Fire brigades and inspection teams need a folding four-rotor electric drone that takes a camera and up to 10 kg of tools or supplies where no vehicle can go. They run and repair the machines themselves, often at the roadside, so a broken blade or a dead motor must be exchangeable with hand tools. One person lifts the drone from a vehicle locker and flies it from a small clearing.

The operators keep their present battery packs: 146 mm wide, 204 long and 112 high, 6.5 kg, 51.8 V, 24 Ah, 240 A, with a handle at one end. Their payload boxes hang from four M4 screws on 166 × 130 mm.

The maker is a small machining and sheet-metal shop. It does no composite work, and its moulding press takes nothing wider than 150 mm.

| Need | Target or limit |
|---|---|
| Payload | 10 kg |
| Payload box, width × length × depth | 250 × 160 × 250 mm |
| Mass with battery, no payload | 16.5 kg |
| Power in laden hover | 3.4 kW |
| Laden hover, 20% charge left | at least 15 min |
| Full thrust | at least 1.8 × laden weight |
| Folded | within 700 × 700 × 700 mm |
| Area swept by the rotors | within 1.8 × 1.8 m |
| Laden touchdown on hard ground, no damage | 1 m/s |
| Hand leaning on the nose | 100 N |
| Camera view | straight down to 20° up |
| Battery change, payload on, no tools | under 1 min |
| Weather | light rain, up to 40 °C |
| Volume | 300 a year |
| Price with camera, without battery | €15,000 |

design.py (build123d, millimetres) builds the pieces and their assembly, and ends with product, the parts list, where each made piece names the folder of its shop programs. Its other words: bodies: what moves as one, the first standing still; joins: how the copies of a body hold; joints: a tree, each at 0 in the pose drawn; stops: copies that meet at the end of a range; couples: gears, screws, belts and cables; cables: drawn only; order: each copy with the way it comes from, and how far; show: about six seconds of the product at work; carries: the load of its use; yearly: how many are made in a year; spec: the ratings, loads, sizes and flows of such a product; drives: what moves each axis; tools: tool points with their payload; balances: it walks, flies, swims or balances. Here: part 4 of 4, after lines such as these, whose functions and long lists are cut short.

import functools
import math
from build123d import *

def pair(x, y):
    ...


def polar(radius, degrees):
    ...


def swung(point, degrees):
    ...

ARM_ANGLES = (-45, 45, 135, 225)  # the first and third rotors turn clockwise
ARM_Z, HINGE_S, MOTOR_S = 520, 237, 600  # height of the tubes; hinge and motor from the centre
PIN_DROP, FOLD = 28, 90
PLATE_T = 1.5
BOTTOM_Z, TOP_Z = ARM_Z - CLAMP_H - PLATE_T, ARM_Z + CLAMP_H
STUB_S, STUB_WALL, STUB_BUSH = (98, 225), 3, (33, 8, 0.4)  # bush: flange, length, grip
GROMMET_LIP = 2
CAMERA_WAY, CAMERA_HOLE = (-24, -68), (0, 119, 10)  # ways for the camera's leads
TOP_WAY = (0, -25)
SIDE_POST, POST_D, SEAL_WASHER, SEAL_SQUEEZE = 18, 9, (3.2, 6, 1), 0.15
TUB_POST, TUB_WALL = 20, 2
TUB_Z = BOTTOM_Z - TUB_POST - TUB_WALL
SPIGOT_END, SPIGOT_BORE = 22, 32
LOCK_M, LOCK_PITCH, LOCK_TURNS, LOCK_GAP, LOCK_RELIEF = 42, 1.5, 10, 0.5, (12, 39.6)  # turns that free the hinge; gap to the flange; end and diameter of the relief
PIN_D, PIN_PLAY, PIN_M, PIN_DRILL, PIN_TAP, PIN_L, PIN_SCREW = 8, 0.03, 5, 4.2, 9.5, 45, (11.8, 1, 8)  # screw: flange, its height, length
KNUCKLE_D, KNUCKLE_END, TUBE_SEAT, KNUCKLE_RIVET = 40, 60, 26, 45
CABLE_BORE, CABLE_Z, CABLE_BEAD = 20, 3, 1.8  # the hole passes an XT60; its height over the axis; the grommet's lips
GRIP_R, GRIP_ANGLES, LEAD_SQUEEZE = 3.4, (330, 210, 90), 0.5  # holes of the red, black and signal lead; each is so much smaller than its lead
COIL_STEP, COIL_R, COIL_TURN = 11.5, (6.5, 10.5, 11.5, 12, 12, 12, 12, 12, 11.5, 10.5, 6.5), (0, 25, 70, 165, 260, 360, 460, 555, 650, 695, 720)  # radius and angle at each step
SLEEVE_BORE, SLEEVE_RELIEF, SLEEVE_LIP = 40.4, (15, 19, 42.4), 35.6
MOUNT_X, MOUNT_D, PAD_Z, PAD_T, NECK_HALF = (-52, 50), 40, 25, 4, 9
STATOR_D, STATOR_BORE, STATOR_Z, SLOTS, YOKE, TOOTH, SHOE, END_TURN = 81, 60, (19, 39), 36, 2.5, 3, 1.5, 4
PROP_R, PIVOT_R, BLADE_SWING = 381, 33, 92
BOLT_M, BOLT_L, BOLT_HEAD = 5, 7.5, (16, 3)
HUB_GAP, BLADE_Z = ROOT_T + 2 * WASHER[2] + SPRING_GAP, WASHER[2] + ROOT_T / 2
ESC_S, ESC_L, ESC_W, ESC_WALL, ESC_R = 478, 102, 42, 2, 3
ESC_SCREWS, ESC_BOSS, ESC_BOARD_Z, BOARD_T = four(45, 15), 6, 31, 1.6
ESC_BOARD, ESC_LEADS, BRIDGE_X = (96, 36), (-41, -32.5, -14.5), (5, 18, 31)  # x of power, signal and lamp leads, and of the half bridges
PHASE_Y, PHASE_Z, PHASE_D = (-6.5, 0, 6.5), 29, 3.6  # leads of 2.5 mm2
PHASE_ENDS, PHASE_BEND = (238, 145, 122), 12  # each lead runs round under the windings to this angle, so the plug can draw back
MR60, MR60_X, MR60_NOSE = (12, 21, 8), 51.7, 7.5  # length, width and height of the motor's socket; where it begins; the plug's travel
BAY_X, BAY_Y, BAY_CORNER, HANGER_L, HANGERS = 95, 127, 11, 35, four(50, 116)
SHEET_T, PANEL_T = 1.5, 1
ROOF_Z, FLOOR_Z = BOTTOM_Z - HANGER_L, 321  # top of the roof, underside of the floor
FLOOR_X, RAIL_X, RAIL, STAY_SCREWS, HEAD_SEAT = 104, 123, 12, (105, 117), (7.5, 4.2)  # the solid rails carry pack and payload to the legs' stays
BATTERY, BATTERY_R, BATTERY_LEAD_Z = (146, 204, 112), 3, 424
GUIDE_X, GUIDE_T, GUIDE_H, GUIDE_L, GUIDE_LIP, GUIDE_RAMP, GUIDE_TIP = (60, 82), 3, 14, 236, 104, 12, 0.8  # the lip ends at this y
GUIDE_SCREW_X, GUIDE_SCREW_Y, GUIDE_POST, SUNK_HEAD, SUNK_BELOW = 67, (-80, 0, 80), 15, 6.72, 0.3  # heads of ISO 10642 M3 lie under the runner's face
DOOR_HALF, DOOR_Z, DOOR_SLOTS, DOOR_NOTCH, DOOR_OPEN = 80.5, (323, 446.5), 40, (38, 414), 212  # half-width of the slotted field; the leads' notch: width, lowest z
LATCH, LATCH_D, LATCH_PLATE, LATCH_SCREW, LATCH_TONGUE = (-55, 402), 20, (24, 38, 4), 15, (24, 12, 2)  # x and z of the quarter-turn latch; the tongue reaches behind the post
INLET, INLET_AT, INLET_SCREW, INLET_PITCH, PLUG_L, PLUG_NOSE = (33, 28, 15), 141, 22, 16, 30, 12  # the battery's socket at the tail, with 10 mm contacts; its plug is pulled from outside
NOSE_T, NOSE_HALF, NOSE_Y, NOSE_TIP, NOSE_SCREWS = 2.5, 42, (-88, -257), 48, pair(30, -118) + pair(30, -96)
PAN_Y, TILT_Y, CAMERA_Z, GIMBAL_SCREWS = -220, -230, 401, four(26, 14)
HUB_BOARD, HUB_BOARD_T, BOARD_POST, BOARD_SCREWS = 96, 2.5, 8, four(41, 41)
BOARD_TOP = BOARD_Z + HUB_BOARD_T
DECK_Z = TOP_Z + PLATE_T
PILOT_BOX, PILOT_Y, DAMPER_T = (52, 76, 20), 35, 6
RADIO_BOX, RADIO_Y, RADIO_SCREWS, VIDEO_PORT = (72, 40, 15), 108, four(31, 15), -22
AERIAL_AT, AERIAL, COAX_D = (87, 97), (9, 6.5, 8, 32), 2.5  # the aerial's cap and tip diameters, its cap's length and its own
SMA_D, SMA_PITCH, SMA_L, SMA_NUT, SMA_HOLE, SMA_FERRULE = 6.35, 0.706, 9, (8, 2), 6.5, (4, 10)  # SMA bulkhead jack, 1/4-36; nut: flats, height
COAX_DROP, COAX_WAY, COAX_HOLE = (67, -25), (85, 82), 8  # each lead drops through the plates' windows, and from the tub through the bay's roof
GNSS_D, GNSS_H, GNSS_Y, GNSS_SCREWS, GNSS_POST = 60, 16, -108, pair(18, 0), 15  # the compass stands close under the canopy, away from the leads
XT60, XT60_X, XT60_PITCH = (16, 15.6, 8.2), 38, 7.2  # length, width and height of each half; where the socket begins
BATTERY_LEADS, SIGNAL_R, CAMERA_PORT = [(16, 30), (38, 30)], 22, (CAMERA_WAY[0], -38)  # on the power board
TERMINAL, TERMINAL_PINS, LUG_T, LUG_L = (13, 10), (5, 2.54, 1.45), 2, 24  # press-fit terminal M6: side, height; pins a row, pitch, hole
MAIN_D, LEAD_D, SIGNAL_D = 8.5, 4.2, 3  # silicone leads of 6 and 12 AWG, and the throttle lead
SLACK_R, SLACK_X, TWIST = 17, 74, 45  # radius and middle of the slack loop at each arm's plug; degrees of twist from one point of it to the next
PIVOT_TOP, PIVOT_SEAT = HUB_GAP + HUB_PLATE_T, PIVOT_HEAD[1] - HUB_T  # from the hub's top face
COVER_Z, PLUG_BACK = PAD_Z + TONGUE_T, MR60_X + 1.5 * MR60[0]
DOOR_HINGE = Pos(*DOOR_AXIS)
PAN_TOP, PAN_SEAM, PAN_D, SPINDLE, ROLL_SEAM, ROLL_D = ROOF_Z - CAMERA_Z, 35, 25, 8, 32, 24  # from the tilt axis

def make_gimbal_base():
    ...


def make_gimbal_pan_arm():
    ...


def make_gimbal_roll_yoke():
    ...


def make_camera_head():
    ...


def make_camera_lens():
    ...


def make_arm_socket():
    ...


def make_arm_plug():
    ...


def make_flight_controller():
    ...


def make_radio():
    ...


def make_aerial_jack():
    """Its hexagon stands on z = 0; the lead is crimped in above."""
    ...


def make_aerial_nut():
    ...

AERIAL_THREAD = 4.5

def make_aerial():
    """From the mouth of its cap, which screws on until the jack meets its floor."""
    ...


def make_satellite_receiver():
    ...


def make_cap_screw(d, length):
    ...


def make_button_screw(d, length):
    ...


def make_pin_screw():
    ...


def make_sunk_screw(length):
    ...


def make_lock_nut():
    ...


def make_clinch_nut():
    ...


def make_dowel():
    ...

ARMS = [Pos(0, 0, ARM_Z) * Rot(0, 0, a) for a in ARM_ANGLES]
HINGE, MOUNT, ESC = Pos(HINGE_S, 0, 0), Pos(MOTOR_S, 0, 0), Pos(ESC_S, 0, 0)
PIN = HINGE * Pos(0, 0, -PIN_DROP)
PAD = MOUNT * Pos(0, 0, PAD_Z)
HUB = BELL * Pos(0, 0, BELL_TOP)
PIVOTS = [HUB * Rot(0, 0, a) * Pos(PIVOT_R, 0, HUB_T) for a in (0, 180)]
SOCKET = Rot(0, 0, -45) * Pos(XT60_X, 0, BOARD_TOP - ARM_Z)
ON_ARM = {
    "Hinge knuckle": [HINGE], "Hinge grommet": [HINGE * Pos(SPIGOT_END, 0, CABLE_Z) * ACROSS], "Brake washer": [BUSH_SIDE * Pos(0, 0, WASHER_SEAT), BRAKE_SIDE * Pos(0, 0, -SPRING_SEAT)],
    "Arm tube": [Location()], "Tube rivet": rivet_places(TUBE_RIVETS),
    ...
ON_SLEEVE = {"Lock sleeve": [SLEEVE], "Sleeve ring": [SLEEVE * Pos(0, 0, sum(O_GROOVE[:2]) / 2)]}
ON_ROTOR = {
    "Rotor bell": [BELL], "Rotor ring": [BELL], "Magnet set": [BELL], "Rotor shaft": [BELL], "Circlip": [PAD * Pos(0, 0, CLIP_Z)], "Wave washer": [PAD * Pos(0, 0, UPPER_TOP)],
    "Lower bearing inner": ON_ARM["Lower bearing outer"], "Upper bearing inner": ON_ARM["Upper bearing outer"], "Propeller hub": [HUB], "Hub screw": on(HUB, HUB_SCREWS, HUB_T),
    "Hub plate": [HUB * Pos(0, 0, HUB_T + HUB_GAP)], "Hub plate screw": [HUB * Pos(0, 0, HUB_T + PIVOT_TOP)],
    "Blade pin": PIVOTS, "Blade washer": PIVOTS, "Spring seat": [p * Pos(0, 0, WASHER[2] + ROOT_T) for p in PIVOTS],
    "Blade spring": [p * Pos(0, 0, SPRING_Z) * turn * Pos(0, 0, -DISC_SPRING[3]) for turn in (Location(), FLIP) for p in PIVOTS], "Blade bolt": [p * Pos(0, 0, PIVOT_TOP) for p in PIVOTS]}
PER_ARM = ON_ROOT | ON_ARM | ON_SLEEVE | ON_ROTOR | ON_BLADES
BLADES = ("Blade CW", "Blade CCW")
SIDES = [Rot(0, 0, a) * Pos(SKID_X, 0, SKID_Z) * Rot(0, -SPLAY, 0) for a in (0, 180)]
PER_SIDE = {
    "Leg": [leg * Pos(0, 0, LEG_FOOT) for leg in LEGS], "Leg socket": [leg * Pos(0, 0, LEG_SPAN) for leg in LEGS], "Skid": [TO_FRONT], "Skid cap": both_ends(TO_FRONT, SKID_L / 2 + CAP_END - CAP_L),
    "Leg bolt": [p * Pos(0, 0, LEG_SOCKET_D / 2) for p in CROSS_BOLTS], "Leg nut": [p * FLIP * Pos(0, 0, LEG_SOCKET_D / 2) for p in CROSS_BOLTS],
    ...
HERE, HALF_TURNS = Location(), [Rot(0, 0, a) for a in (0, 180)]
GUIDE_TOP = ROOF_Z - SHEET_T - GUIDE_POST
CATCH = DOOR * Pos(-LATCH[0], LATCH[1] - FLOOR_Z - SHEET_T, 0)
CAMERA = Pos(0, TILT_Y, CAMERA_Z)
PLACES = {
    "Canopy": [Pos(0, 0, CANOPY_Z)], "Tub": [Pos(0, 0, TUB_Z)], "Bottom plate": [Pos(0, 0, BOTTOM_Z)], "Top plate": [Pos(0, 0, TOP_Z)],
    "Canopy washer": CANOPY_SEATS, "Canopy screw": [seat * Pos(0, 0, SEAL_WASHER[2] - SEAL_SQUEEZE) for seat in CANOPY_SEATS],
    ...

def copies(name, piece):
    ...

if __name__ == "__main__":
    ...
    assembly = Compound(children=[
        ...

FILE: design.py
        *copies("Arm socket", make_arm_socket()),  # Arm socket
        *copies("Arm plug", make_arm_plug()),  # Arm plug
        *copies("Flight controller", make_flight_controller()),  # Flight controller
        *copies("Radio", make_radio()),  # Radio
        *copies("Aerial jack", make_aerial_jack()),  # Aerial jack
        *copies("Aerial nut", make_aerial_nut()),  # Aerial nut
        *copies("Aerial", make_aerial()),  # Aerial
        *copies("Satellite receiver", make_satellite_receiver()),  # Satellite receiver
        *copies("Gimbal base", make_gimbal_base()),  # Gimbal base
        *copies("Gimbal pan arm", make_gimbal_pan_arm()),  # Gimbal pan arm
        *copies("Gimbal roll yoke", make_gimbal_roll_yoke()),  # Gimbal roll yoke
        *copies("Camera head", make_camera_head()),  # Camera head
        *copies("Camera lens", make_camera_lens()),  # Camera lens
        *copies("Socket screw", make_button_screw(3, 5)),  # Socket screw
        *copies("Pin screw", make_pin_screw()),  # Pin screw
        *copies("Pinch screw", make_cap_screw(4, 12)),  # Pinch screw
        *copies("Lid screw", make_cap_screw(2.5, 20)),  # Lid screw
        *copies("Strap screw", make_cap_screw(2.5, 20)),  # Strap screw
        *copies("Tongue screw", make_cap_screw(2.5, 8)),  # Tongue screw
        *copies("Motor screw", make_cap_screw(4, 12)),  # Motor screw
        *copies("Hub screw", make_cap_screw(4, 16)),  # Hub screw
        *copies("Hub plate screw", make_button_screw(5, 12)),  # Hub plate screw
        *copies("Leg bolt", make_button_screw(3, 35)),  # Leg bolt
        *copies("Leg nut", make_lock_nut()),  # Leg nut
        *copies("Skid bolt", make_button_screw(3, 30)),  # Skid bolt
        *copies("Tee screw", make_button_screw(3, 14)),  # Tee screw
        *copies("Tee nut", make_lock_nut()),  # Tee nut
        *copies("Ring screw", make_button_screw(3, 8)),  # Ring screw
        *copies("Brace screw", make_button_screw(3, 16)),  # Brace screw
        *copies("Stay screw", make_button_screw(3, 16)),  # Stay screw
        *copies("Canopy screw", make_button_screw(3, 8)),  # Canopy screw
        *copies("Deck screw", make_button_screw(3, 6)),  # Deck screw
        *copies("Clamp bolt", make_cap_screw(4, 20)),  # Clamp bolt
        *copies("Top plate screw", make_button_screw(4, 8)),  # Top plate screw
        *copies("Saddle screw", make_button_screw(4, 8)),  # Saddle screw
        *copies("Tub screw", make_button_screw(3, 8)),  # Tub screw
        *copies("Board screw", make_button_screw(3, 6)),  # Board screw
        *copies("Standoff screw", make_button_screw(3, 5)),  # Standoff screw
        *copies("Leg screw", make_button_screw(4, 8)),  # Leg screw
        *copies("Hanger screw", make_button_screw(4, 10)),  # Hanger screw
        *copies("Post screw", make_button_screw(4, 10)),  # Post screw
        *copies("Nose nut", make_clinch_nut()),  # Nose nut
        *copies("Rail screw", make_cap_screw(4, 16)),  # Rail screw
        *copies("Inlet screw", make_button_screw(3, 6)),  # Inlet screw
        *copies("Terminal screw", make_button_screw(6, 10)),  # Terminal screw
        *copies("Guide screw", make_sunk_screw(10)),  # Guide screw
        *copies("Guide nut", make_lock_nut()),  # Guide nut
        *copies("Roof screw", make_button_screw(3, 8)),  # Roof screw
        *copies("Stop screw", make_button_screw(3, 10)),  # Stop screw
        *copies("Leaf screw", make_button_screw(3, 6)),  # Leaf screw
        *copies("Latch screw", make_button_screw(3, 5)),  # Latch screw
        *copies("Nose screw", make_button_screw(4, 6)),  # Nose screw
        *copies("Nose bolt", make_button_screw(4, 12)),  # Nose bolt
        *copies("Beam screw", make_button_screw(4, 8)),  # Beam screw
        *copies("Gimbal screw", make_button_screw(3, 6)),  # Gimbal screw
        *copies("Clamp dowel", make_dowel()),  # Clamp dowel
    ])


# ================================================================ The product
def every(*names):
    return [f"{name}-{i + 1}" for name in names for i in range(len(PLACES[name]))]


def of(k, *names):
    """The copies on arm k, or on side k of the landing gear."""
    return [f"{name}-{k * n + i + 1}" for name in names for n in [len((PER_ARM | PER_SIDE)[name])] for i in range(n)]


def blade(k, i):
    return f"{BLADES[k % 2]}-{k // 2 * 2 + i + 1}"


def spot(frame, x=0, y=0, z=0):
    return [round(v, 3) for v in (frame * Pos(x, y, z)).position]


def way(frame, x, y, z):
    return [round(v, 5) for v in ((frame * Pos(x, y, z)).position - frame.position).normalized()]


def made(material, finish, **words):
    return {"material": material, "finish": finish, **words}


def unit(name, material, finish, grams, **words):
    return {"bought": name, "material": material, "finish": finish, "grams": grams, **words}


def tapped(d, pitch, points, z0, z1, male=False):
    return [{"male": male, "d": d, "pitch": pitch, "from": [x, y, z0], "to": [x, y, z1]} for x, y in points]


def standoff(d, pitch, length, grams):
    return unit(f"hexagon standoff M{d} x {length}, female-female, aluminium", "aluminium", "aluminium", grams, threads=tapped(d, pitch, [(0, 0)], 0, length / 2) + tapped(d, pitch, [(0, 0)], length, length / 2))


AL, HARD_AL, SHEET_AL, PROFILE_AL = "aluminium 6061-T6", "aluminium 7075-T6", "aluminium 5052-H32", "aluminium 6063-T6"
BLACK, CARBON, NYLON, BLACK_STEEL = "#232428 anodised aluminium", "#2a2b2e anodised aluminium", "#222326 plastic", "#303134 stainless steel"
GIMBAL = "gimbal camera, visible and thermal, with three brushless servo motors, 12 V 6 W"
DOOR_HINGE_UNIT, LATCH_UNIT = "piano hinge 40 x 1, 120 long, aluminium, holes every 40", "quarter-turn cam latch with wing knob and detents, for a 20 mm hole"
STATOR = "frameless outrunner motor 8120, 36 slots, 42 poles, 100 rpm/V, 60 V 60 A"
MADE = {
    "Canopy": made("ASA", "#3f8fe6 paint"), "Tub": made("ASA", "#2b2c30 plastic"), "Canopy post": made(AL, BLACK), "Bottom plate": made(AL, CARBON), "Top plate": made(AL, CARBON),
    "Clamp saddle": made(AL, BLACK), "Clamp cap": made(AL, BLACK), "Arm stub": made(HARD_AL, CARBON), "Arm collar": made("acetal (POM)", NYLON), "Hinge knuckle": made(HARD_AL, BLACK), "Hinge pin": made("stainless steel 420", "stainless steel"),
    "Hinge root": made(HARD_AL, BLACK, threads=[{"male": True, "d": LOCK_M, "pitch": LOCK_PITCH, "from": [LOCK_RELIEF[0], 0, 0], "to": [SPIGOT_END, 0, 0]}]),
    "Lock sleeve": made(AL, BLACK, threads=tapped(LOCK_M, LOCK_PITCH, [(0, 0)], 0, SLEEVE_RELIEF[0])), "Arm tube": made(HARD_AL, CARBON),
    "Brake plate": made("stainless steel 304", "stainless steel"), "Thrust bush": made("brass C360", "brass"),
    "Motor mount": made(AL, BLACK), "Lamp lens": made("PC", "#666a72 clear plastic"), "Lamp board": made("FR4", "black plastic"),
    "Motor base": made(AL, BLACK), "Rotor bell": made(AL, BLACK), "Rotor ring": made("mild steel S235", "#26272a paint"), "Rotor shaft": made("stainless steel 420", "stainless steel"), "Bearing spacer": made(AL, "aluminium"),
    "Propeller hub": made(HARD_AL, BLACK), "Hub plate": made(HARD_AL, BLACK), "Blade bush": made("brass C360", "brass"),
    "Blade pin": made("stainless steel 420", "stainless steel", threads=tapped(BOLT_M, 0.8, [(0, 0)], PIVOT_TOP, PIVOT_TOP - PIN_TAP)),
    "Blade bolt": made("alloy steel 42CrMo4", "blackened steel", threads=tapped(BOLT_M, 0.8, [(0, 0)], -1.5, -BOLT_L, male=True)),
    "Blade CW": made("PBT-GF30", "#7d8494 plastic"), "Blade CCW": made("PBT-GF30", "#7d8494 plastic"),
    "Controller case": made("PA6-GF30 V0", NYLON), "Plug cover": made("PA6-GF30 V0", NYLON), "Controller lid": made(AL, BLACK), "Controller strap": made(AL, BLACK), "Controller board": made("FR4", "green plastic"),
    "Lid gasket": made("foam", "black foam"), "Thermal pad": made("silicone", "grey rubber"), "Power board": made("FR4", "green plastic"), "Damper pad": made("foam", "black foam"),
    "Leg": made(HARD_AL, CARBON), "Skid": made(HARD_AL, CARBON), "Leg socket": made(AL, BLACK), "Tee half": made("PA6-GF30", NYLON), "Skid cap": made("rubber EPDM", "black rubber"),
    "Leg ring": made(AL, BLACK), "Side brace": made(AL, BLACK), "Bay stay": made(AL, BLACK),
    "Bay roof": made(SHEET_AL, BLACK), "Bay floor": made(HARD_AL, CARBON), "Bay post": made(PROFILE_AL, BLACK), "Front panel": made(SHEET_AL, CARBON), "Side panel": made(SHEET_AL, CARBON), "Bay door": made(AL, CARBON),
    "Door post": made(PROFILE_AL, BLACK), "Battery guide": made("PA6", NYLON), "Guide pad": made("foam", "black foam"), "Battery stop": made(PROFILE_AL, BLACK),
    "Payload rail": made(HARD_AL, BLACK), "Battery pad": made("foam", "black foam"), "Nose plate": made(AL, CARBON), "Nose beam": made(AL, BLACK), "Nose gusset": made(AL, CARBON)}
UNITS = {
    "Stator core": unit(STATOR, "electrical steel", "#3f6b45 paint", 215), "Stator winding": unit(STATOR, "copper", "copper", 90), "Magnet set": unit(STATOR, "neodymium", "nickel", 62),
    **{f"{where} bearing {ring}": {"bought": f"BEARING {size}"} for where, size in (("Lower", 6001), ("Upper", 6901)) for ring in ("inner", "outer")},
    "Circlip": unit("shaft circlip DIN 471 12 x 1, groove 11.5 x 1.1", "spring steel", "blackened spring steel", 0.5, flexible=True),
    "Wave washer": unit("wave spring washer 12 x 18 x 0.2, for 12 mm shaft, 25 N", "spring steel", "blackened spring steel", 0.22, flexible=True),
    "Hinge bush": unit("flanged sintered bush 8 x 12 x 8, flange 16 x 2", "sintered bronze SINT-A50, oil-soaked", "brass", 4.5),
    "Brake washer": unit("friction washer M8, 8.4 x 18 x 1, resin-bonded lining", "phenolic laminate", "brown plastic", 0.3),
    "Brake spring": unit("disc spring 18 x 8.2 x 1, 1.5 high, 1500 N", "spring steel 51CrV4", "phosphated, dark grey", 1.6),
    "Brake shim": unit("shim ring 8 x 14 x 0.5, steel, DIN 988", "steel strip, cold rolled", "steel", 0.4),
    "Pin screw": unit("flanged button head screw ISO 7380-2 M5 x 8", "stainless steel 304", BLACK_STEEL, 2.5, threads=tapped(PIN_M, 0.8, [(0, 0)], 0, -PIN_SCREW[2], male=True)),
    "Sleeve ring": {"bought": "ORING 35x2", "finish": "black rubber"},
    "Tube rivet": unit("blind rivet 3.2 x 6, countersunk, aluminium, grip 1.5 to 3.5", "aluminium AlMg3.5", BLACK, 0.3, set=True),
    "Door rivet": unit("blind rivet 3.2 x 6, dome, aluminium, grip 1.5 to 3.5", "aluminium AlMg3.5", BLACK, 0.3, set=True),
    "Blade washer": unit("nylon shim washer M8, 8.4 x 16 x 0.5", "PA6", "black plastic", 0.1),
    "Spring seat": unit("hardened shim washer M8, 8.4 x 16 x 0.5", "stainless steel 420", "stainless steel", 0.6),
    "Blade spring": unit("disc spring DIN 2093 C, 16 x 8.2 x 0.4, 154 N", "spring steel 51CrV4", "phosphated, dark grey", 0.47, flexible=True),
    "Stub bush": unit("split rubber tube-end bush for a 29 mm bore, gripping three leads of 4.2, 4.2 and 3", "rubber", "black rubber", 6),
    "Panel grommet": unit("rubber grommet for a 10 mm hole, 10 x 7, 1 mm panel", "rubber", "black rubber", 0.5, flexible=True),
    "Hinge grommet": unit("split rubber strain-relief grommet for a 20 mm hole, 4 mm panel, gripping three leads of 4.2, 4.2 and 3", "rubber", "black rubber", 3.2, flexible=True),
    "Roof grommet": unit("rubber grommet for an 8 mm hole, 8 x 5, 1.5 mm panel", "rubber", "black rubber", 0.5, flexible=True),
    "Canopy washer": unit("rubber sealing washer M3, 3.2 x 6 x 1", "rubber", "black rubber", 0.03),
    "Door bumper": unit("self-adhesive rubber bumper 12.7 x 3.5", "rubber", "black rubber", 0.5),
    "Fixed leaf": unit(DOOR_HINGE_UNIT, "aluminium", BLACK, 9), "Moving leaf": unit(DOOR_HINGE_UNIT, "aluminium", BLACK, 7),
    "Latch body": unit(LATCH_UNIT, "PA6-GF30", NYLON, 6, threads=tapped(3, 0.5, [(0, LATCH_SCREW), (0, -LATCH_SCREW)], 0, -LATCH_PLATE[2])), "Latch knob": unit(LATCH_UNIT, "PA6-GF30, with a steel cam", NYLON, 8),
    "Receiver standoff": unit("male-female hexagon standoff M3 x 15 + 6, 5.5 across flats, aluminium", "aluminium", "aluminium", 1.1,
                              threads=tapped(3, 0.5, [(0, 0)], 0, GNSS_POST - 7) + tapped(3, 0.5, [(0, 0)], GNSS_POST, GNSS_POST + 6, male=True)),
    "Guide standoff": standoff(3, 0.5, GUIDE_POST, 1.1),
    "Canopy standoff": standoff(3, 0.5, SIDE_POST, 1), "Tub standoff": standoff(3, 0.5, TUB_POST, 1.1), "Board standoff": standoff(3, 0.5, BOARD_POST, 0.5), "Hanger": standoff(4, 0.7, HANGER_L, 3),
    "Battery": unit("lithium-ion battery pack 14S2P, 51.8 V 24 Ah, 240 A, with handle, protection board, fuse and thermistor", "lithium cells", "white plastic", 6500),
    "Power terminal": unit("press-fit power terminal M6, 13 x 13, 25 pins, 250 A", "brass", "tin", 14, threads=tapped(6, 1, [(0, 0)], TERMINAL[1], 1)),
    "Cable lug": unit("tubular crimp lug 16 mm2, M6", "copper, tinned", "tin", 4.9),
    "Motor socket": unit("MR60 three-pole cable socket, 60 A", "PA6", "#e8b818 plastic", 4), "Motor plug": unit("MR60 three-pole cable plug, 60 A", "PA6", "#e8b818 plastic", 4),
    "Battery socket": unit("panel socket with 10 mm contacts (QS10 type), 150 A, 300 A for seconds", "PA6", "black plastic", 35, threads=tapped(3, 0.5, pair(INLET_SCREW, -4), 0, 5)),
    "Battery plug": unit("anti-spark plug with 10 mm contacts (QS10 type), 150 A, 300 A for seconds", "PA6", "black plastic", 35),
    "Arm socket": unit("XT60PW board socket, 60 A", "PA6", "#e8b818 plastic", 4), "Arm plug": unit("XT60 cable plug, 60 A", "PA6", "#e8b818 plastic", 4),
    "Flight controller": unit("flight controller with gyroscopes, accelerometers and barometer, 5 V 3 W", "aluminium", "#e8681e paint", 75),
    "Radio": unit("control and video radio with two MMCX aerial sockets, 2.4 GHz, 12 V 5 W", "aluminium", "#35363a paint", 68, threads=tapped(3, 0.5, RADIO_SCREWS, 0, 7)),
    "Aerial jack": unit("SMA bulkhead jack on an RG316 lead with MMCX plug", "brass", "brass", 3, threads=tapped(SMA_D, SMA_PITCH, [(0, 0)], 0, -SMA_L, male=True)),
    "Aerial nut": unit("SMA bulkhead nut 1/4-36, 8 across flats", "brass", "brass", 0.4, threads=tapped(SMA_D, SMA_PITCH, [(0, 0)], 0, SMA_NUT[1])),
    "Aerial": unit("quarter-wave stub aerial 2.4 GHz, SMA plug, 32 long", "TPE over brass", "black rubber", 4, threads=tapped(SMA_D, SMA_PITCH, [(0, 0)], 0, AERIAL_THREAD)),
    "Satellite receiver": unit("satellite receiver with compass, 5 V 0.5 W", "ABS", "black plastic", 40, threads=tapped(3, 0.5, GNSS_SCREWS, 0, 7)),
    "Gimbal base": unit(GIMBAL, "aluminium", "#2e2f33 paint", 35, threads=tapped(3, 0.5, [(x, y + PAN_Y - TILT_Y) for x, y in GIMBAL_SCREWS], PAN_TOP, PAN_TOP - 4)),
    "Gimbal pan arm": unit(GIMBAL, "aluminium", "#3a3b40 paint", 25), "Gimbal roll yoke": unit(GIMBAL, "aluminium", "#3a3b40 paint", 22), "Camera head": unit(GIMBAL, "aluminium", "#45474c paint", 45),
    "Camera lens": unit(GIMBAL, "glass", "#141830 plastic", 1)}
STANDARD = {  # screws that go into metal without a lock nut are set with medium threadlocker
    "Socket screw": "ISO7380 M3x5", "Pinch screw": "ISO4762 M4x12", "Lid screw": "ISO4762 M2.5x20",
    "Strap screw": "ISO4762 M2.5x20", "Tongue screw": "ISO4762 M2.5x8", "Motor screw": "ISO4762 M4x12", "Hub screw": "ISO4762 M4x16", "Hub plate screw": "ISO7380 M5x12",
    "Leg bolt": "ISO7380 M3x35", "Leg nut": "ISO10511 M3", "Skid bolt": "ISO7380 M3x30", "Tee screw": "ISO7380 M3x14", "Tee nut": "ISO10511 M3",
    "Ring screw": "ISO7380 M3x8", "Brace screw": "ISO7380 M3x16", "Stay screw": "ISO7380 M3x16", "Canopy screw": "ISO7380 M3x8", "Deck screw": "ISO7380 M3x6",
    "Clamp bolt": "ISO4762 M4x20", "Top plate screw": "ISO7380 M4x8", "Saddle screw": "ISO7380 M4x8", "Tub screw": "ISO7380 M3x8", "Board screw": "ISO7380 M3x6", "Standoff screw": "ISO7380 M3x5",
    "Leg screw": "ISO7380 M4x8", "Hanger screw": "ISO7380 M4x10", "Post screw": "ISO7380 M4x10", "Nose nut": "CLINCH M4",
    "Rail screw": "ISO4762 M4x16", "Inlet screw": "ISO7380 M3x6", "Nose screw": "ISO7380 M4x6", "Nose bolt": "ISO7380 M4x12", "Beam screw": "ISO7380 M4x8",
    "Gimbal screw": "ISO7380 M3x6", "Clamp dowel": "ISO2338 4x6", "Terminal screw": "ISO7380 M6x10", "Guide screw": "ISO10642 M3x10", "Guide nut": "ISO10511 M3",
    "Roof screw": "ISO7380 M3x8", "Stop screw": "ISO7380 M3x10", "Leaf screw": "ISO7380 M3x6", "Latch screw": "ISO7380 M3x5",
}
PIECES = {name: {"folder": name.lower().replace(" ", "_"), **words} for name, words in MADE.items()} | UNITS | {name: {"bought": size, "finish": BLACK_STEEL} for name, size in STANDARD.items()}

BODIES = {"frame": ["Bottom plate-1"], "gimbal pan": every("Gimbal pan arm"), "gimbal roll": every("Gimbal roll yoke"), "camera": every("Camera head", "Camera lens"),
          "door": every("Bay door", "Moving leaf", "Door rivet", "Latch body", "Latch screw", "Door bumper"), "latch": every("Latch knob")}
JOINTS = [
    {"name": "camera pan", "type": "hinge", "on": "frame", "moves": "gimbal pan", "at": [0, PAN_Y, CAMERA_Z + PAN_SEAM], "axis": [0, 0, 1], "range": [-90, 90]},
    {"name": "camera roll", "type": "hinge", "on": "gimbal pan", "moves": "gimbal roll", "at": spot(CAMERA, y=ROLL_SEAM), "axis": [0, 1, 0], "range": [-30, 30]},
    {"name": "camera tilt", "type": "hinge", "on": "gimbal roll", "moves": "camera", "at": spot(CAMERA), "axis": [1, 0, 0], "range": [-25, 90]},
    {"name": "door", "type": "hinge", "on": "frame", "moves": "door", "at": spot(DOOR_HINGE), "axis": [0, 0, -1], "range": [0, DOOR_OPEN], "after": {"latch": 90}, "holds_by": ["Latch knob-1", "Bay post-1"]},
    {"name": "latch", "type": "hinge", "on": "door", "moves": "latch", "at": spot(CATCH), "axis": [0, 1, 0], "range": [0, 90], "holds_by": ["Latch body-1", "Latch knob-1"]}]
DRIVES = [{"joint": joint, "by": by, "rated": 0.01, "peak": 0.02, "speed": 90} for joint, by in (
    ("camera pan", ["Gimbal base-1", "Gimbal pan arm-1"]), ("camera roll", ["Gimbal pan arm-1", "Gimbal roll yoke-1"]), ("camera tilt", ["Gimbal roll yoke-1", "Camera head-1"]))]
COUPLES = []
STOPS = [{"joint": "door", "at": 0, "between": ["Bay door-1", "Bay post-1"]}, {"joint": "door", "at": DOOR_OPEN, "between": ["Bay door-1", "Leg ring-1"]}]
JOINS = [[nut, "Bay roof-1", "press"] for nut in every("Nose nut")]
JOINS += [[a, b, "glue"] for name, hosts in (("Damper pad", ("Top plate-1", "Flight controller-1")), ("Nose gusset", ("Nose plate-1",))) for a in every(name) for b in hosts]
JOINS += [[pad, f"Battery guide-{i // 2 + 1}", "glue"] for i, pad in enumerate(every("Guide pad"))]
JOINS += [[pad, host, "glue"] for name, host in (("Battery pad", "Battery stop-1"), ("Door bumper", "Bay door-1")) for pad in every(name)]
JOINS += [["Battery-1", guide, "rests"] for guide in every("Battery guide")[:2]]
JOINS += [[terminal, "Power board-1", "press"] for terminal in every("Power terminal")]
JOINS += [["Battery plug-1", "Battery socket-1", "press"]]  # this plug and those of arms and motors hold by their sprung contacts

for k, arm in enumerate(ARMS):
    n, one = k + 1, lambda name: of(k, name)[0]
    BODIES |= {f"arm {n}": of(k, *ON_ARM), f"sleeve {n}": of(k, *ON_SLEEVE), f"rotor {n}": of(k, *ON_ROTOR)}
    JOINTS += [
        {"name": f"fold {n}", "type": "hinge", "on": "frame", "moves": f"arm {n}", "at": spot(arm * PIN), "axis": way(arm, 0, 1, 0), "range": [0, FOLD], "after": {f"lock {n}.turn": 360 * LOCK_TURNS},
         "holds_by": [one("Brake washer"), one("Brake plate")]},
        {"name": f"lock {n}", "type": "turn-slide", "on": f"arm {n}", "moves": f"sleeve {n}", "at": spot(arm * HINGE), "axis": way(arm, 1, 0, 0),
         "range": {"turn": [0, 360 * LOCK_TURNS], "slide": [0, LOCK_PITCH * LOCK_TURNS]}},
        {"name": f"rotor {n}", "type": "hinge", "on": f"arm {n}", "moves": f"rotor {n}", "at": spot(arm * PAD), "axis": [0, 0, 1]}]
    DRIVES += [{"joint": f"rotor {n}", "by": [one("Stator core"), one("Magnet set")], "rated": 2.8, "peak": 5.7, "speed": 27000}]
    STOPS += [{"joint": f"fold {n}", "at": at, "between": [one("Hinge knuckle"), one("Hinge root")]} for at in (0, FOLD)]
    STOPS += [{"joint": f"lock {n}.slide", "at": 0, "between": [one("Lock sleeve"), one("Hinge knuckle")]}]
    COUPLES += [{"follows": f"lock {n}.slide", "drive": f"lock {n}.turn", "ratio": LOCK_PITCH / 360, "between": [one("Lock sleeve"), one("Hinge root")]}]  # the sleeve rides on the arm, and its thread runs on the root
    for i, pivot in enumerate(PIVOTS):
        name, bush = f"blade {n}{'ab'[i]}", of(k, "Blade bush")[i]
        BODIES[name] = [blade(k, i), bush]
        JOINS += [[blade(k, i), bush, "overmould"]]
        JOINTS += [{"name": name, "type": "hinge", "on": f"rotor {n}", "moves": name, "at": spot(arm * pivot, z=BLADE_Z), "axis": [0, 0, 1], "range": [-BLADE_SWING, BLADE_SWING],
                    "holds_by": [of(k, "Blade washer")[i], blade(k, i)]}]
        STOPS += [{"joint": name, "at": at, "between": [blade(k, i), one("Propeller hub")]} for at in (-BLADE_SWING, BLADE_SWING)]
    JOINS += [[dowel, cap, "press"] for dowel, cap in zip(of(k, "Clamp dowel"), of(k, "Clamp cap"))]
    # Bushes and dowels come oversize for H7 holes, and the lower bearing is a push fit on its shaft: all are drawn size on size
    JOINS += [[a, one(host), how] for name, host, how in (
        ("Hinge bush", "Hinge root", "press"), ("Arm tube", "Hinge knuckle", "glue"), ("Arm stub", "Hinge root", "glue"), ("Stub bush", "Arm stub", "press"), ("Motor mount", "Arm tube", "clamp"), ("Controller strap", "Arm tube", "clamp"),
        ("Lamp lens", "Motor mount", "glue"), ("Lamp board", "Lamp lens", "glue"), ("Thermal pad", "Controller lid", "glue"), ("Arm plug", "Arm socket", "press"), ("Clamp saddle", "Arm stub", "clamp"), ("Clamp cap", "Arm stub", "clamp"),
        ("Stator core", "Motor base", "glue"), ("Lower bearing outer", "Motor base", "press"), ("Upper bearing outer", "Motor base", "press"), ("Rotor ring", "Rotor bell", "glue"), ("Magnet set", "Rotor ring", "glue"),
        ("Rotor shaft", "Rotor bell", "press"), ("Lower bearing inner", "Rotor shaft", "press"), ("Blade pin", "Propeller hub", "press"),
        ("Brake washer", "Hinge knuckle", "glue"), ("Motor socket", "Controller case", "glue"), ("Motor plug", "Motor socket", "press")) for a in of(k, name)]
    JOINS += [[one("Arm socket"), "Power board-1", "solder"]]
for k in range(2):
    JOINS += [[cap, of(k, "Skid")[0], "press"] for cap in of(k, "Skid cap")]
    JOINS += [[a, of(k, "Leg")[i % 2], "clamp"] for name in ("Leg ring", "Tee half") for i, a in enumerate(of(k, name))]


def put(names, source=None, travel=60, frame=HERE):
    return {"put": names} | ({"from": way(frame, *source), "travel": travel} if source else {})


def each_along(names, travel=30):
    """Screws, nuts and caps that go in one by one, each along its own axis."""
    return [put([copy], (0, 0, 1), travel, PLACES[copy.rpartition("-")[0]][int(copy.rpartition("-")[2]) - 1]) for copy in names]


def group(name, steps, source, travel, frame=HERE):
    return [{"group": name, "steps": steps}, put([f"@{name}"], source, travel, frame)]


ABOVE, BELOW, OUTBOARD, INBOARD = (0, 0, 1), (0, 0, -1), (1, 0, 0), (-1, 0, 0)


def motor_steps(k):
    bell = [put(of(k, "Rotor bell")), put(of(k, "Rotor shaft"), ABOVE, 70), put(of(k, "Rotor ring"), BELOW), put(of(k, "Magnet set"), BELOW)]
    return [put(of(k, "Motor base")), put(of(k, "Upper bearing outer", "Upper bearing inner"), BELOW), put(of(k, "Bearing spacer"), BELOW), put(of(k, "Lower bearing outer", "Lower bearing inner"), BELOW),
            put(of(k, "Stator core", "Stator winding"), ABOVE), put(of(k, "Wave washer"), ABOVE), *group(f"bell {k + 1}", bell, ABOVE, 60), put(of(k, "Circlip"), BELOW, 15)]


def arm_steps(k):
    arm, rivets = ARMS[k], of(k, "Tube rivet")
    controller = [put(of(k, "Controller lid")), *[put(of(k, name), BELOW) for name in ("Thermal pad", "Lid gasket", "Controller board", "Controller case", "Lid screw", "Motor socket")]]
    lamp = [put(of(k, "Lamp lens")), put(of(k, "Lamp board"), INBOARD, 20, arm)]
    sleeve = [put(of(k, "Lock sleeve")), put(of(k, "Sleeve ring"), INBOARD, 60, arm)]
    plug = {"put": of(k, "Motor plug"), "path": [[*polar(MR60_NOSE + 0.2, ARM_ANGLES[k]), 0], [0, 0, 15]]}  # it comes with the motor, on its leads
    return [put(of(k, "Hinge knuckle")), put(of(k, "Arm tube"), OUTBOARD, 60, arm), *each_along(rivets[:2]), *group(f"sleeve {k + 1}", sleeve, OUTBOARD, 410, arm),
            put(of(k, "Motor mount"), OUTBOARD, 110, arm), put(of(k, "Pinch screw"), (0, -1, 0), 40, arm), *each_along(rivets[2:]),
            *group(f"lamp {k + 1}", lamp, OUTBOARD, 20, arm), *group(f"controller {k + 1}", controller, ABOVE, 40), put(of(k, "Controller strap"), BELOW), put(of(k, "Strap screw"), ABOVE),
            *group(f"motor {k + 1}", motor_steps(k), ABOVE, 50), put(of(k, "Motor screw"), BELOW), plug, put(of(k, "Plug cover"), ABOVE), put(of(k, "Tongue screw"), ABOVE),
            put(of(k, "Hinge grommet"), INBOARD, 45, arm), *each_along(of(k, "Brake washer"))]


def hinge_steps(k):
    """Plates, springs and shim go up into the fork while the springs are slack; the second screw then draws the bush in."""
    stack = [put([copy], BELOW, 30) for copy in of(k, "Brake plate", "Brake spring", "Brake shim")]
    return [*stack, *each_along(of(k, "Thrust bush", "Hinge pin", "Pin screw"), 60)]


def propeller_steps(k):
    springs = of(k, "Blade spring")
    blades = [step for i, bush in enumerate(of(k, "Blade bush")) for step in group(blade(k, i).lower(), [put([bush]), put([blade(k, i)], ABOVE)], ABOVE, 30)]
    return [put(of(k, "Propeller hub")), put(of(k, "Blade pin"), BELOW, 40), put(of(k, "Blade washer"), ABOVE), *blades, put(of(k, "Spring seat"), ABOVE), put(springs[:2], ABOVE), put(springs[2:], ABOVE),
            put(of(k, "Hub plate"), ABOVE), put(of(k, "Hub plate screw", "Blade bolt"), ABOVE)]


def root_steps(k):
    return [put(of(k, "Hinge root")), *each_along(of(k, "Hinge bush")), put(of(k, "Arm stub"), INBOARD, 80, ARMS[k]), *each_along(of(k, "Socket screw")), put(of(k, "Arm collar"), INBOARD, 80, ARMS[k])]


def gear_steps(k):
    side, rings, tees = SIDES[k], of(k, "Leg ring"), of(k, "Tee half")
    return [put(of(k, "Skid")), *each_along(of(k, "Skid cap"), 70), put(tees[2:], INBOARD, 30, side), put(of(k, "Leg"), ABOVE, 40, side), put(tees[:2], OUTBOARD, 30, side),
            put(of(k, "Tee screw", "Skid bolt"), OUTBOARD, 40, side), put(of(k, "Tee nut"), INBOARD, 20, side), put(rings[2:], ABOVE, 400, side), put(of(k, "Side brace"), ABOVE, 400, side),
            put(of(k, "Brace screw"), OUTBOARD, 30, side), put(rings[:2], ABOVE, 180, side), *each_along(of(k, "Ring screw")), put(of(k, "Leg socket"), ABOVE, 50, side),
            *each_along(of(k, "Leg bolt"), 45), *each_along(of(k, "Leg nut"), 15)]


def bay_steps():
    nose = [put(every("Nose plate")), put(every("Nose gusset"), BELOW), put(every("Gimbal base", "Gimbal pan arm", "Gimbal roll yoke", "Camera head", "Camera lens"), BELOW), put(every("Gimbal screw"), ABOVE)]
    guides, screws, pads = every("Battery guide"), every("Guide screw"), every("Guide pad")
    stop = [put(every("Battery stop")), *each_along(every("Battery pad"))]
    floor = [put(every("Bay floor")), put(every("Aerial jack"), ABOVE), put(every("Aerial nut"), BELOW), put(every("Bay stay") + guides[:2], ABOVE), *group("stop", stop, ABOVE, 30),
             put(screws[:6] + every("Stop screw"), ABOVE), put(every("Guide nut"), BELOW), put(pads[:2], INBOARD, 20), put(pads[2:4], OUTBOARD, 20), put(every("Payload rail"), BELOW), put(every("Rail screw"), BELOW)]
    panel = [put(every("Front panel")), put(every("Panel grommet"), (0, -1, 0), 15)]
    return [put(every("Bay roof")), put(every("Nose nut", "Nose beam", "Guide standoff", "Roof grommet"), BELOW), put(every("Hanger", "Beam screw", "Roof screw"), ABOVE), put(every("Hanger screw")[4:] + guides[2:], BELOW),
            put(screws[6:] + every("Bay post", "Door post"), BELOW), put(pads[4:], BELOW), put(every("Post screw")[:4], ABOVE), *group("front panel", panel, BELOW, 150), put(every("Side panel"), BELOW, 150),
            *group("floor", floor, BELOW, 40), put(every("Post screw")[4:], BELOW), *group("nose", nose, (0, -1, 0), 70), put(every("Nose screw", "Nose bolt"), ABOVE)]


POWER_BOARD = [put(every("Power board")), put(every("Arm socket", "Power terminal"), ABOVE)]
RECEIVER = [put(every("Satellite receiver")), put(every("Receiver standoff"), BELOW, 20)]
DECK_STEPS = [put(every("Top plate")), put(every("Canopy standoff", "Canopy post", "Damper pad", "Radio"), ABOVE), *group("receiver", RECEIVER, ABOVE, 20), put(every("Deck screw"), BELOW), put(every("Flight controller"), ABOVE)]
DOOR_STEPS = [put(every("Bay door")), put(every("Latch body", "Latch knob", "Door bumper"), (0, -1, 0), 30), *each_along(every("Latch screw"))]
ORDER = [
    put(every("Bottom plate")), put(every("Tub standoff"), BELOW), put(every("Battery socket", "Board standoff", "Clamp saddle") + every("Tub screw")[:4], ABOVE), put(every("Saddle screw", "Inlet screw", "Standoff screw"), BELOW),
    *group("power board", POWER_BOARD, ABOVE, 30), put(every("Board screw"), ABOVE), put(every("Cable lug"), ABOVE), put(every("Terminal screw"), ABOVE), put(every("Tub"), BELOW, 90), put(every("Tub screw")[4:], BELOW),
    *group("bay", bay_steps(), BELOW, 60), put(every("Hanger screw")[:4], ABOVE),
    *[step for k, side in enumerate(SIDES) for step in group(f"landing gear {k + 1}", gear_steps(k), BELOW, 220, side)], put(every("Leg screw"), ABOVE), *each_along(every("Stay screw")),
    *[step for k, arm in enumerate(ARMS) for step in group(f"root {k + 1}", root_steps(k), OUTBOARD, 80, arm)], put(every("Clamp cap"), ABOVE), put(every("Clamp dowel", "Clamp bolt"), ABOVE),
    *[step for k, arm in enumerate(ARMS) for step in (*group(f"arm {k + 1}", arm_steps(k), OUTBOARD, 50, arm), *hinge_steps(k), put(of(k, "Stub bush"), INBOARD, 15, arm), put(of(k, "Arm plug"), OUTBOARD, 12, arm * SOCKET))],
    *group("deck", DECK_STEPS, ABOVE, 30), put(every("Top plate screw"), ABOVE), put(every("Canopy"), ABOVE, 70), *each_along(every("Canopy washer", "Canopy screw")),
    *[step for k in range(4) for step in group(f"propeller {k + 1}", propeller_steps(k), ABOVE, 30)], put(every("Hub screw"), ABOVE),
    put(every("Battery"), (0, 1, 0), 250), {"group": "door", "steps": DOOR_STEPS}, {"put": ["@door"], "path": [[5, 0, 0], [0, 40, 0]]},
    put(every("Fixed leaf", "Moving leaf"), (1, 2, 0), 20),
    *each_along(every("Leaf screw", "Door rivet", "Aerial")), put(every("Battery plug"), (0, 1, 0), 40)]


def cable(d, colour, *stretches):
    """Each stretch is a body, a frame, and points with their directions in that frame."""
    return {"d": d, "finish": f"{colour} rubber", "through": [[body, spot(frame, *at), way(frame, *along)] for body, frame, points in stretches for at, along in points]}


def twisted_pair(side):
    """One lead of an arm's pair, in the arm's frame: from its plug it makes a slack loop out and back, toward the stub."""
    back, plug = 1.5 * XT60[0], XT60[2] / 2
    turns = [(SLACK_R, a - 90, a) for a in range(45, 181, 45)] + [(3 * SLACK_R, 225, 135)]
    yield "frame", SOCKET, [((back, side * XT60_PITCH / 2, plug), OUTBOARD)]
    for k, (y, at, heading) in enumerate(turns):
        frame = SOCKET * Pos(SLACK_X - XT60_X, y, plug + k) * Pos(*polar(SLACK_R, at)) * Rot(0, 0, heading) * Rot(TWIST * (k + 2), 0, 0)
        yield "frame", frame, [((0, side * LEAD_D / 2, 0), (8, 0, side))]


def through_hinge(k, angle):
    """One lead of an arm, from the stub's bush round the coil and through the knuckle's grommet."""
    (y, z), start, radii, turns = polar(GRIP_R, angle), STUB_S[0] + GROMMET_LIP, (GRIP_R, *COIL_R, GRIP_R), (0, *COIL_TURN, COIL_TURN[-1])
    points = [((STUB_S[0] - GROMMET_LIP, y, z), OUTBOARD), ((start, y, z), OUTBOARD)]
    for i, (r, turn) in enumerate(zip(COIL_R, COIL_TURN), 1):
        across = swung((radii[i + 1] - radii[i - 1], r * math.radians(turns[i + 1] - turns[i - 1])), angle + turn)
        points += [((start + i * COIL_STEP, *polar(r, angle + turn)), (2 * COIL_STEP, *across))]
    return [("frame", ARMS[k], points), (f"arm {k + 1}", ARMS[k] * HINGE, [((x, y, z + CABLE_Z), OUTBOARD) for x in (SPIGOT_END - GROMMET_LIP, TUBE_SEAT + GROMMET_LIP)])]


def phase_lead(y, end):
    """From the motor's plug through the notch, and round the trough up to the windings, in the motor's frame."""
    side, z, back = math.copysign(1, 180 - end), PHASE_Z - PAD_Z, PLUG_BACK + ESC_S - MOTOR_S
    radius, top = (STATOR_BORE + STATOR_D) / 4, STATOR_Z[0] - END_TURN + 1
    track, rise = radius + abs(y) / 2, end + side * math.degrees(PHASE_BEND / radius)
    return [((back, y, z), OUTBOARD), ((-track - PHASE_BEND + abs(y) / 4, y, z), OUTBOARD), ((*polar(track, rise), z + 0.5), (*polar(1, rise - 90 * side), 0)), ((*polar(radius, end), top), ABOVE)]


def arm_cables(k):
    arm, body, board = ARMS[k], f"arm {k + 1}", ESC_BOARD_Z
    pin, (power, signal, lamp) = XT60_PITCH / 2, (ESC_S + x for x in ESC_LEADS)
    for colour, side, angle in zip(("red", "black"), (1, -1), GRIP_ANGLES):
        yield cable(LEAD_D, colour, *[(carrier, arm * frame, points) for carrier, frame, points in twisted_pair(side)], *through_hinge(k, angle),
                    (body, arm, [((power - 18, side * (LEAD_D / 2 + 0.1), 0), OUTBOARD), ((power, pin * side, 18), ABOVE), ((power, pin * side, board), ABOVE)]))
    yield cable(SIGNAL_D, "white", ("frame", arm, [((SIGNAL_R, 0, BOARD_TOP + 5 - ARM_Z), ABOVE), ((SIGNAL_R + 14, -12, 16), (1, -1.2, 0)), ((54, -36, 16), OUTBOARD), ((72, -18, 13), (0, 1, 0))]), *through_hinge(k, GRIP_ANGLES[2]),
                (body, arm, [((signal - 48, -8, 5), OUTBOARD), ((signal - 15, -8, -2), OUTBOARD), ((signal, 0, 15), ABOVE), ((signal, 0, board), ABOVE)]))
    yield cable(2, "red", (body, arm, [((lamp, 0, board), BELOW), ((lamp, 0, 12), BELOW), ((lamp + 12, 0, 0), OUTBOARD), ((MOTOR_S + MOUNT_X[1] - BOARD_T, 0, 0), OUTBOARD)]))
    for colour, x, y in zip(("black", "yellow", "blue"), BRIDGE_X, sorted(PHASE_Y, key=abs, reverse=True)):
        yield cable(PHASE_D, colour, (body, arm * ESC, [((x, 0, board), (1, y / 10, -0.7)), ((ESC_L / 2 - 3, y, PHASE_Z), OUTBOARD), ((MR60_X, y, PHASE_Z), OUTBOARD)]))
        yield cable(PHASE_D, colour, (body, arm * PAD, phase_lead(y, PHASE_ENDS[PHASE_Y.index(y)])))


def aerial_leads():
    """From the radio's sides along the deck, down into the tub, and on through the bay's roof to the jacks."""
    (x, y), port, tub, bend, front = COAX_DROP, DECK_Z + 7, TUB_Z + TUB_WALL + 10, 10, (0, -1, 0)
    for side, turn in zip((1, -1), HALF_TURNS):
        deck = [((side * (RADIO_BOX[0] / 2 - 3), RADIO_Y, port), (side, 0, 0)), ((side * (RADIO_BOX[0] / 2 + 15), RADIO_Y - 18, port), front), ((side * x, side * y + bend, port), front), ((side * x, side * y, port - bend), BELOW)]
        down = [((x, y, tub + bend), BELOW), ((x, y + bend, tub), (0, 1, 0)), ((COAX_WAY[0], COAX_WAY[1] - bend, tub), (0, 1, 0)), ((*COAX_WAY, tub - bend), BELOW), ((*COAX_WAY, GUIDE_TOP - GUIDE_H), BELOW),
                ((*AERIAL_AT, FLOOR_Z + SHEET_T + SMA_FERRULE[1]), BELOW)]
        yield cable(COAX_D, "brown", ("frame", HERE, deck), ("frame", turn, down))


def body_cables():
    board, port, front, rear = BOARD_TOP, DECK_Z + DAMPER_T + 7, (0, -1, 0), (0, 1, 0)
    nose, tail, radio = PILOT_Y - PILOT_BOX[1] / 2 + 3, PILOT_Y + PILOT_BOX[1] / 2 - 3, RADIO_Y - RADIO_BOX[1] / 2 + 3
    inlet, lug, loop = BOTTOM_Z + PLATE_T + INLET[2] / 2, board + TERMINAL[1] + 3.75, INLET_AT + INLET[1] / 2 + PLUG_L
    crossing = (((12, 90, inlet + 3), (-0.16, 1, -0.35)), ((15, 90, inlet + 13), (-1, 1, -0.3)))  # the black lead crosses the red one, which cancels their field
    for colour, side, (x, y), middle in zip(("red", "black"), (1, -1), BATTERY_LEADS, crossing):
        pole, r = side * INLET_PITCH / 2, (inlet - BATTERY_LEAD_Z) / 2
        yield cable(MAIN_D, colour, ("frame", HERE, [((pole, BATTERY[1] / 2, BATTERY_LEAD_Z), rear), ((pole, loop, BATTERY_LEAD_Z), rear), ((pole, loop + r, inlet - r), ABOVE), ((pole, loop, inlet), front)]))
        yield cable(MAIN_D, colour, ("frame", HERE, [((x, y + LUG_L, lug), rear), middle, ((pole, INLET_AT - INLET[1] / 2, inlet), rear)]))
    yield cable(4, "black", ("frame", HERE, [((0, TOP_WAY[1], board + 5), ABOVE), ((0, TOP_WAY[1], DECK_Z - 4), ABOVE), ((0, nose, port), rear)]))
    yield cable(3, "black", ("frame", HERE, [((0, GNSS_Y + GNSS_D / 2, DECK_Z + GNSS_POST + 6), rear), ((16.5, nose - 20, port), rear), ((16.5, nose, port), rear)]))
    yield cable(3, "black", ("frame", HERE, [((0, tail, port), rear), ((0, radio, DECK_Z + 7), rear)]))
    (x, y), beside = CAMERA_WAY, -PILOT_BOX[0] / 2 - 6
    supply = [((*CAMERA_PORT, board + 5), ABOVE), ((x, (y + CAMERA_PORT[1]) / 2, board + 20), front)]
    video = [((VIDEO_PORT, radio, DECK_Z + 7), front), ((beside, tail - 10, DECK_Z + 7), front), ((beside, nose, DECK_Z + 7), front), ((x - 1.6, y + 20, DECK_Z + 7), front), ((x - 1.6, y, DECK_Z - 13), BELOW)]
    for colour, t, start in (("black", 1.6, supply), ("blue", -1.6, video)):
        yield cable(3, colour, ("frame", HERE, [*start, ((x + t, y, board), BELOW), ((x + t, y, ROOF_Z - 4), BELOW), ((x / 2 + t, y - 24, ROOF_Z - 19), (0.4, -1, 0)),
                                                ((t, -BAY_Y, FLOOR_Z + SHEET_T + CAMERA_HOLE[1]), front), ((t, PAN_Y + PAN_D / 2, CAMERA_Z + PAN_SEAM + 6), front)]))


def all_arms(joint, value):
    return {joint.format(k + 1): value for k in range(4)}


def rotors(turns):
    return {f"rotor {k + 1}": 360 * turns * (1 if k % 2 else -1) for k in range(4)}


product = {
    "name": "Folding quadcopter for a 10 kg payload",
    "yearly": 300,
    "pieces": PIECES,
    "bodies": BODIES,
    "joins": JOINS,
    "joints": JOINTS,
    "stops": STOPS,
    "couples": COUPLES,
    "drives": DRIVES,
    "tools": [{"on": "Payload rail-1", "at": [0, 0, FLOOR_Z - RAIL], "payload_kg": 10}],
    "balances": True,
    "carries": [{"on": every("Payload rail"), "newtons": 98}],
    #   The board bears 240 A and measures the current in eight shunts. Behind its fuses three converters give 5 V 1 A, 12 V 1 A for the radio and 12 V 1 A for the camera.
    #   12 V and 3.3 V on each controller board for its gates and processor, and through a fuse for the lamp.
    # Each motor: three phase leads of 2.5 mm2 with an MR60 from its controller board, which has a twisted 12 AWG pair with an XT60 and a signal lead through the hinge.
    #   No brakes or encoders: the controller brakes electrically and reads the rotor's position from the phases.
    # Each lamp: a two-core lead from its controller. Gimbal camera: 12 V and serial lead from the power board, which is also the cable hub, and an Ethernet lead to the radio for its video.
    # Flight controller: 5 V, 12 V for the radio, motor signals, battery voltage and current in one lead; satellite receiver and radio plug into it.
    # Stop is by radio, which has two RG316 leads to the aerials under the bay.
    "cables": [*body_cables(), *aerial_leads(), *[c for k in range(4) for c in arm_cables(k)]],
    "order": ORDER,
    "show": [
        {"move": rotors(3) | {"camera tilt": 60, "camera pan": 40}, "seconds": 2, "steady": True},
        {"move": {f"blade {k + 1}{'ab'[i]}": (90, -90)[i] for k in range(4) for i in range(2)} | {"camera tilt": 0, "camera pan": 0, "camera roll": 20}, "seconds": 1.2},
        {"move": all_arms("lock {}.turn", 360 * LOCK_TURNS) | {"camera roll": 0}, "seconds": 1},
        {"move": all_arms("fold {}", FOLD), "seconds": 1.8}],
    "spec": {"grams": 16500, "volts": 51.8, "watts": 3400,
             "loads": [{"on": "Propeller hub-1", "newtons": 150, "way": [0, 0, 1], "at": spot(ARMS[0] * HUB)},  # full thrust; the four arms are alike
                       {"on": "Nose plate-1", "newtons": 100, "way": [0, 0, -1], "at": [0, PAN_Y, ROOF_Z + NOSE_T]}]},  # a hand
}
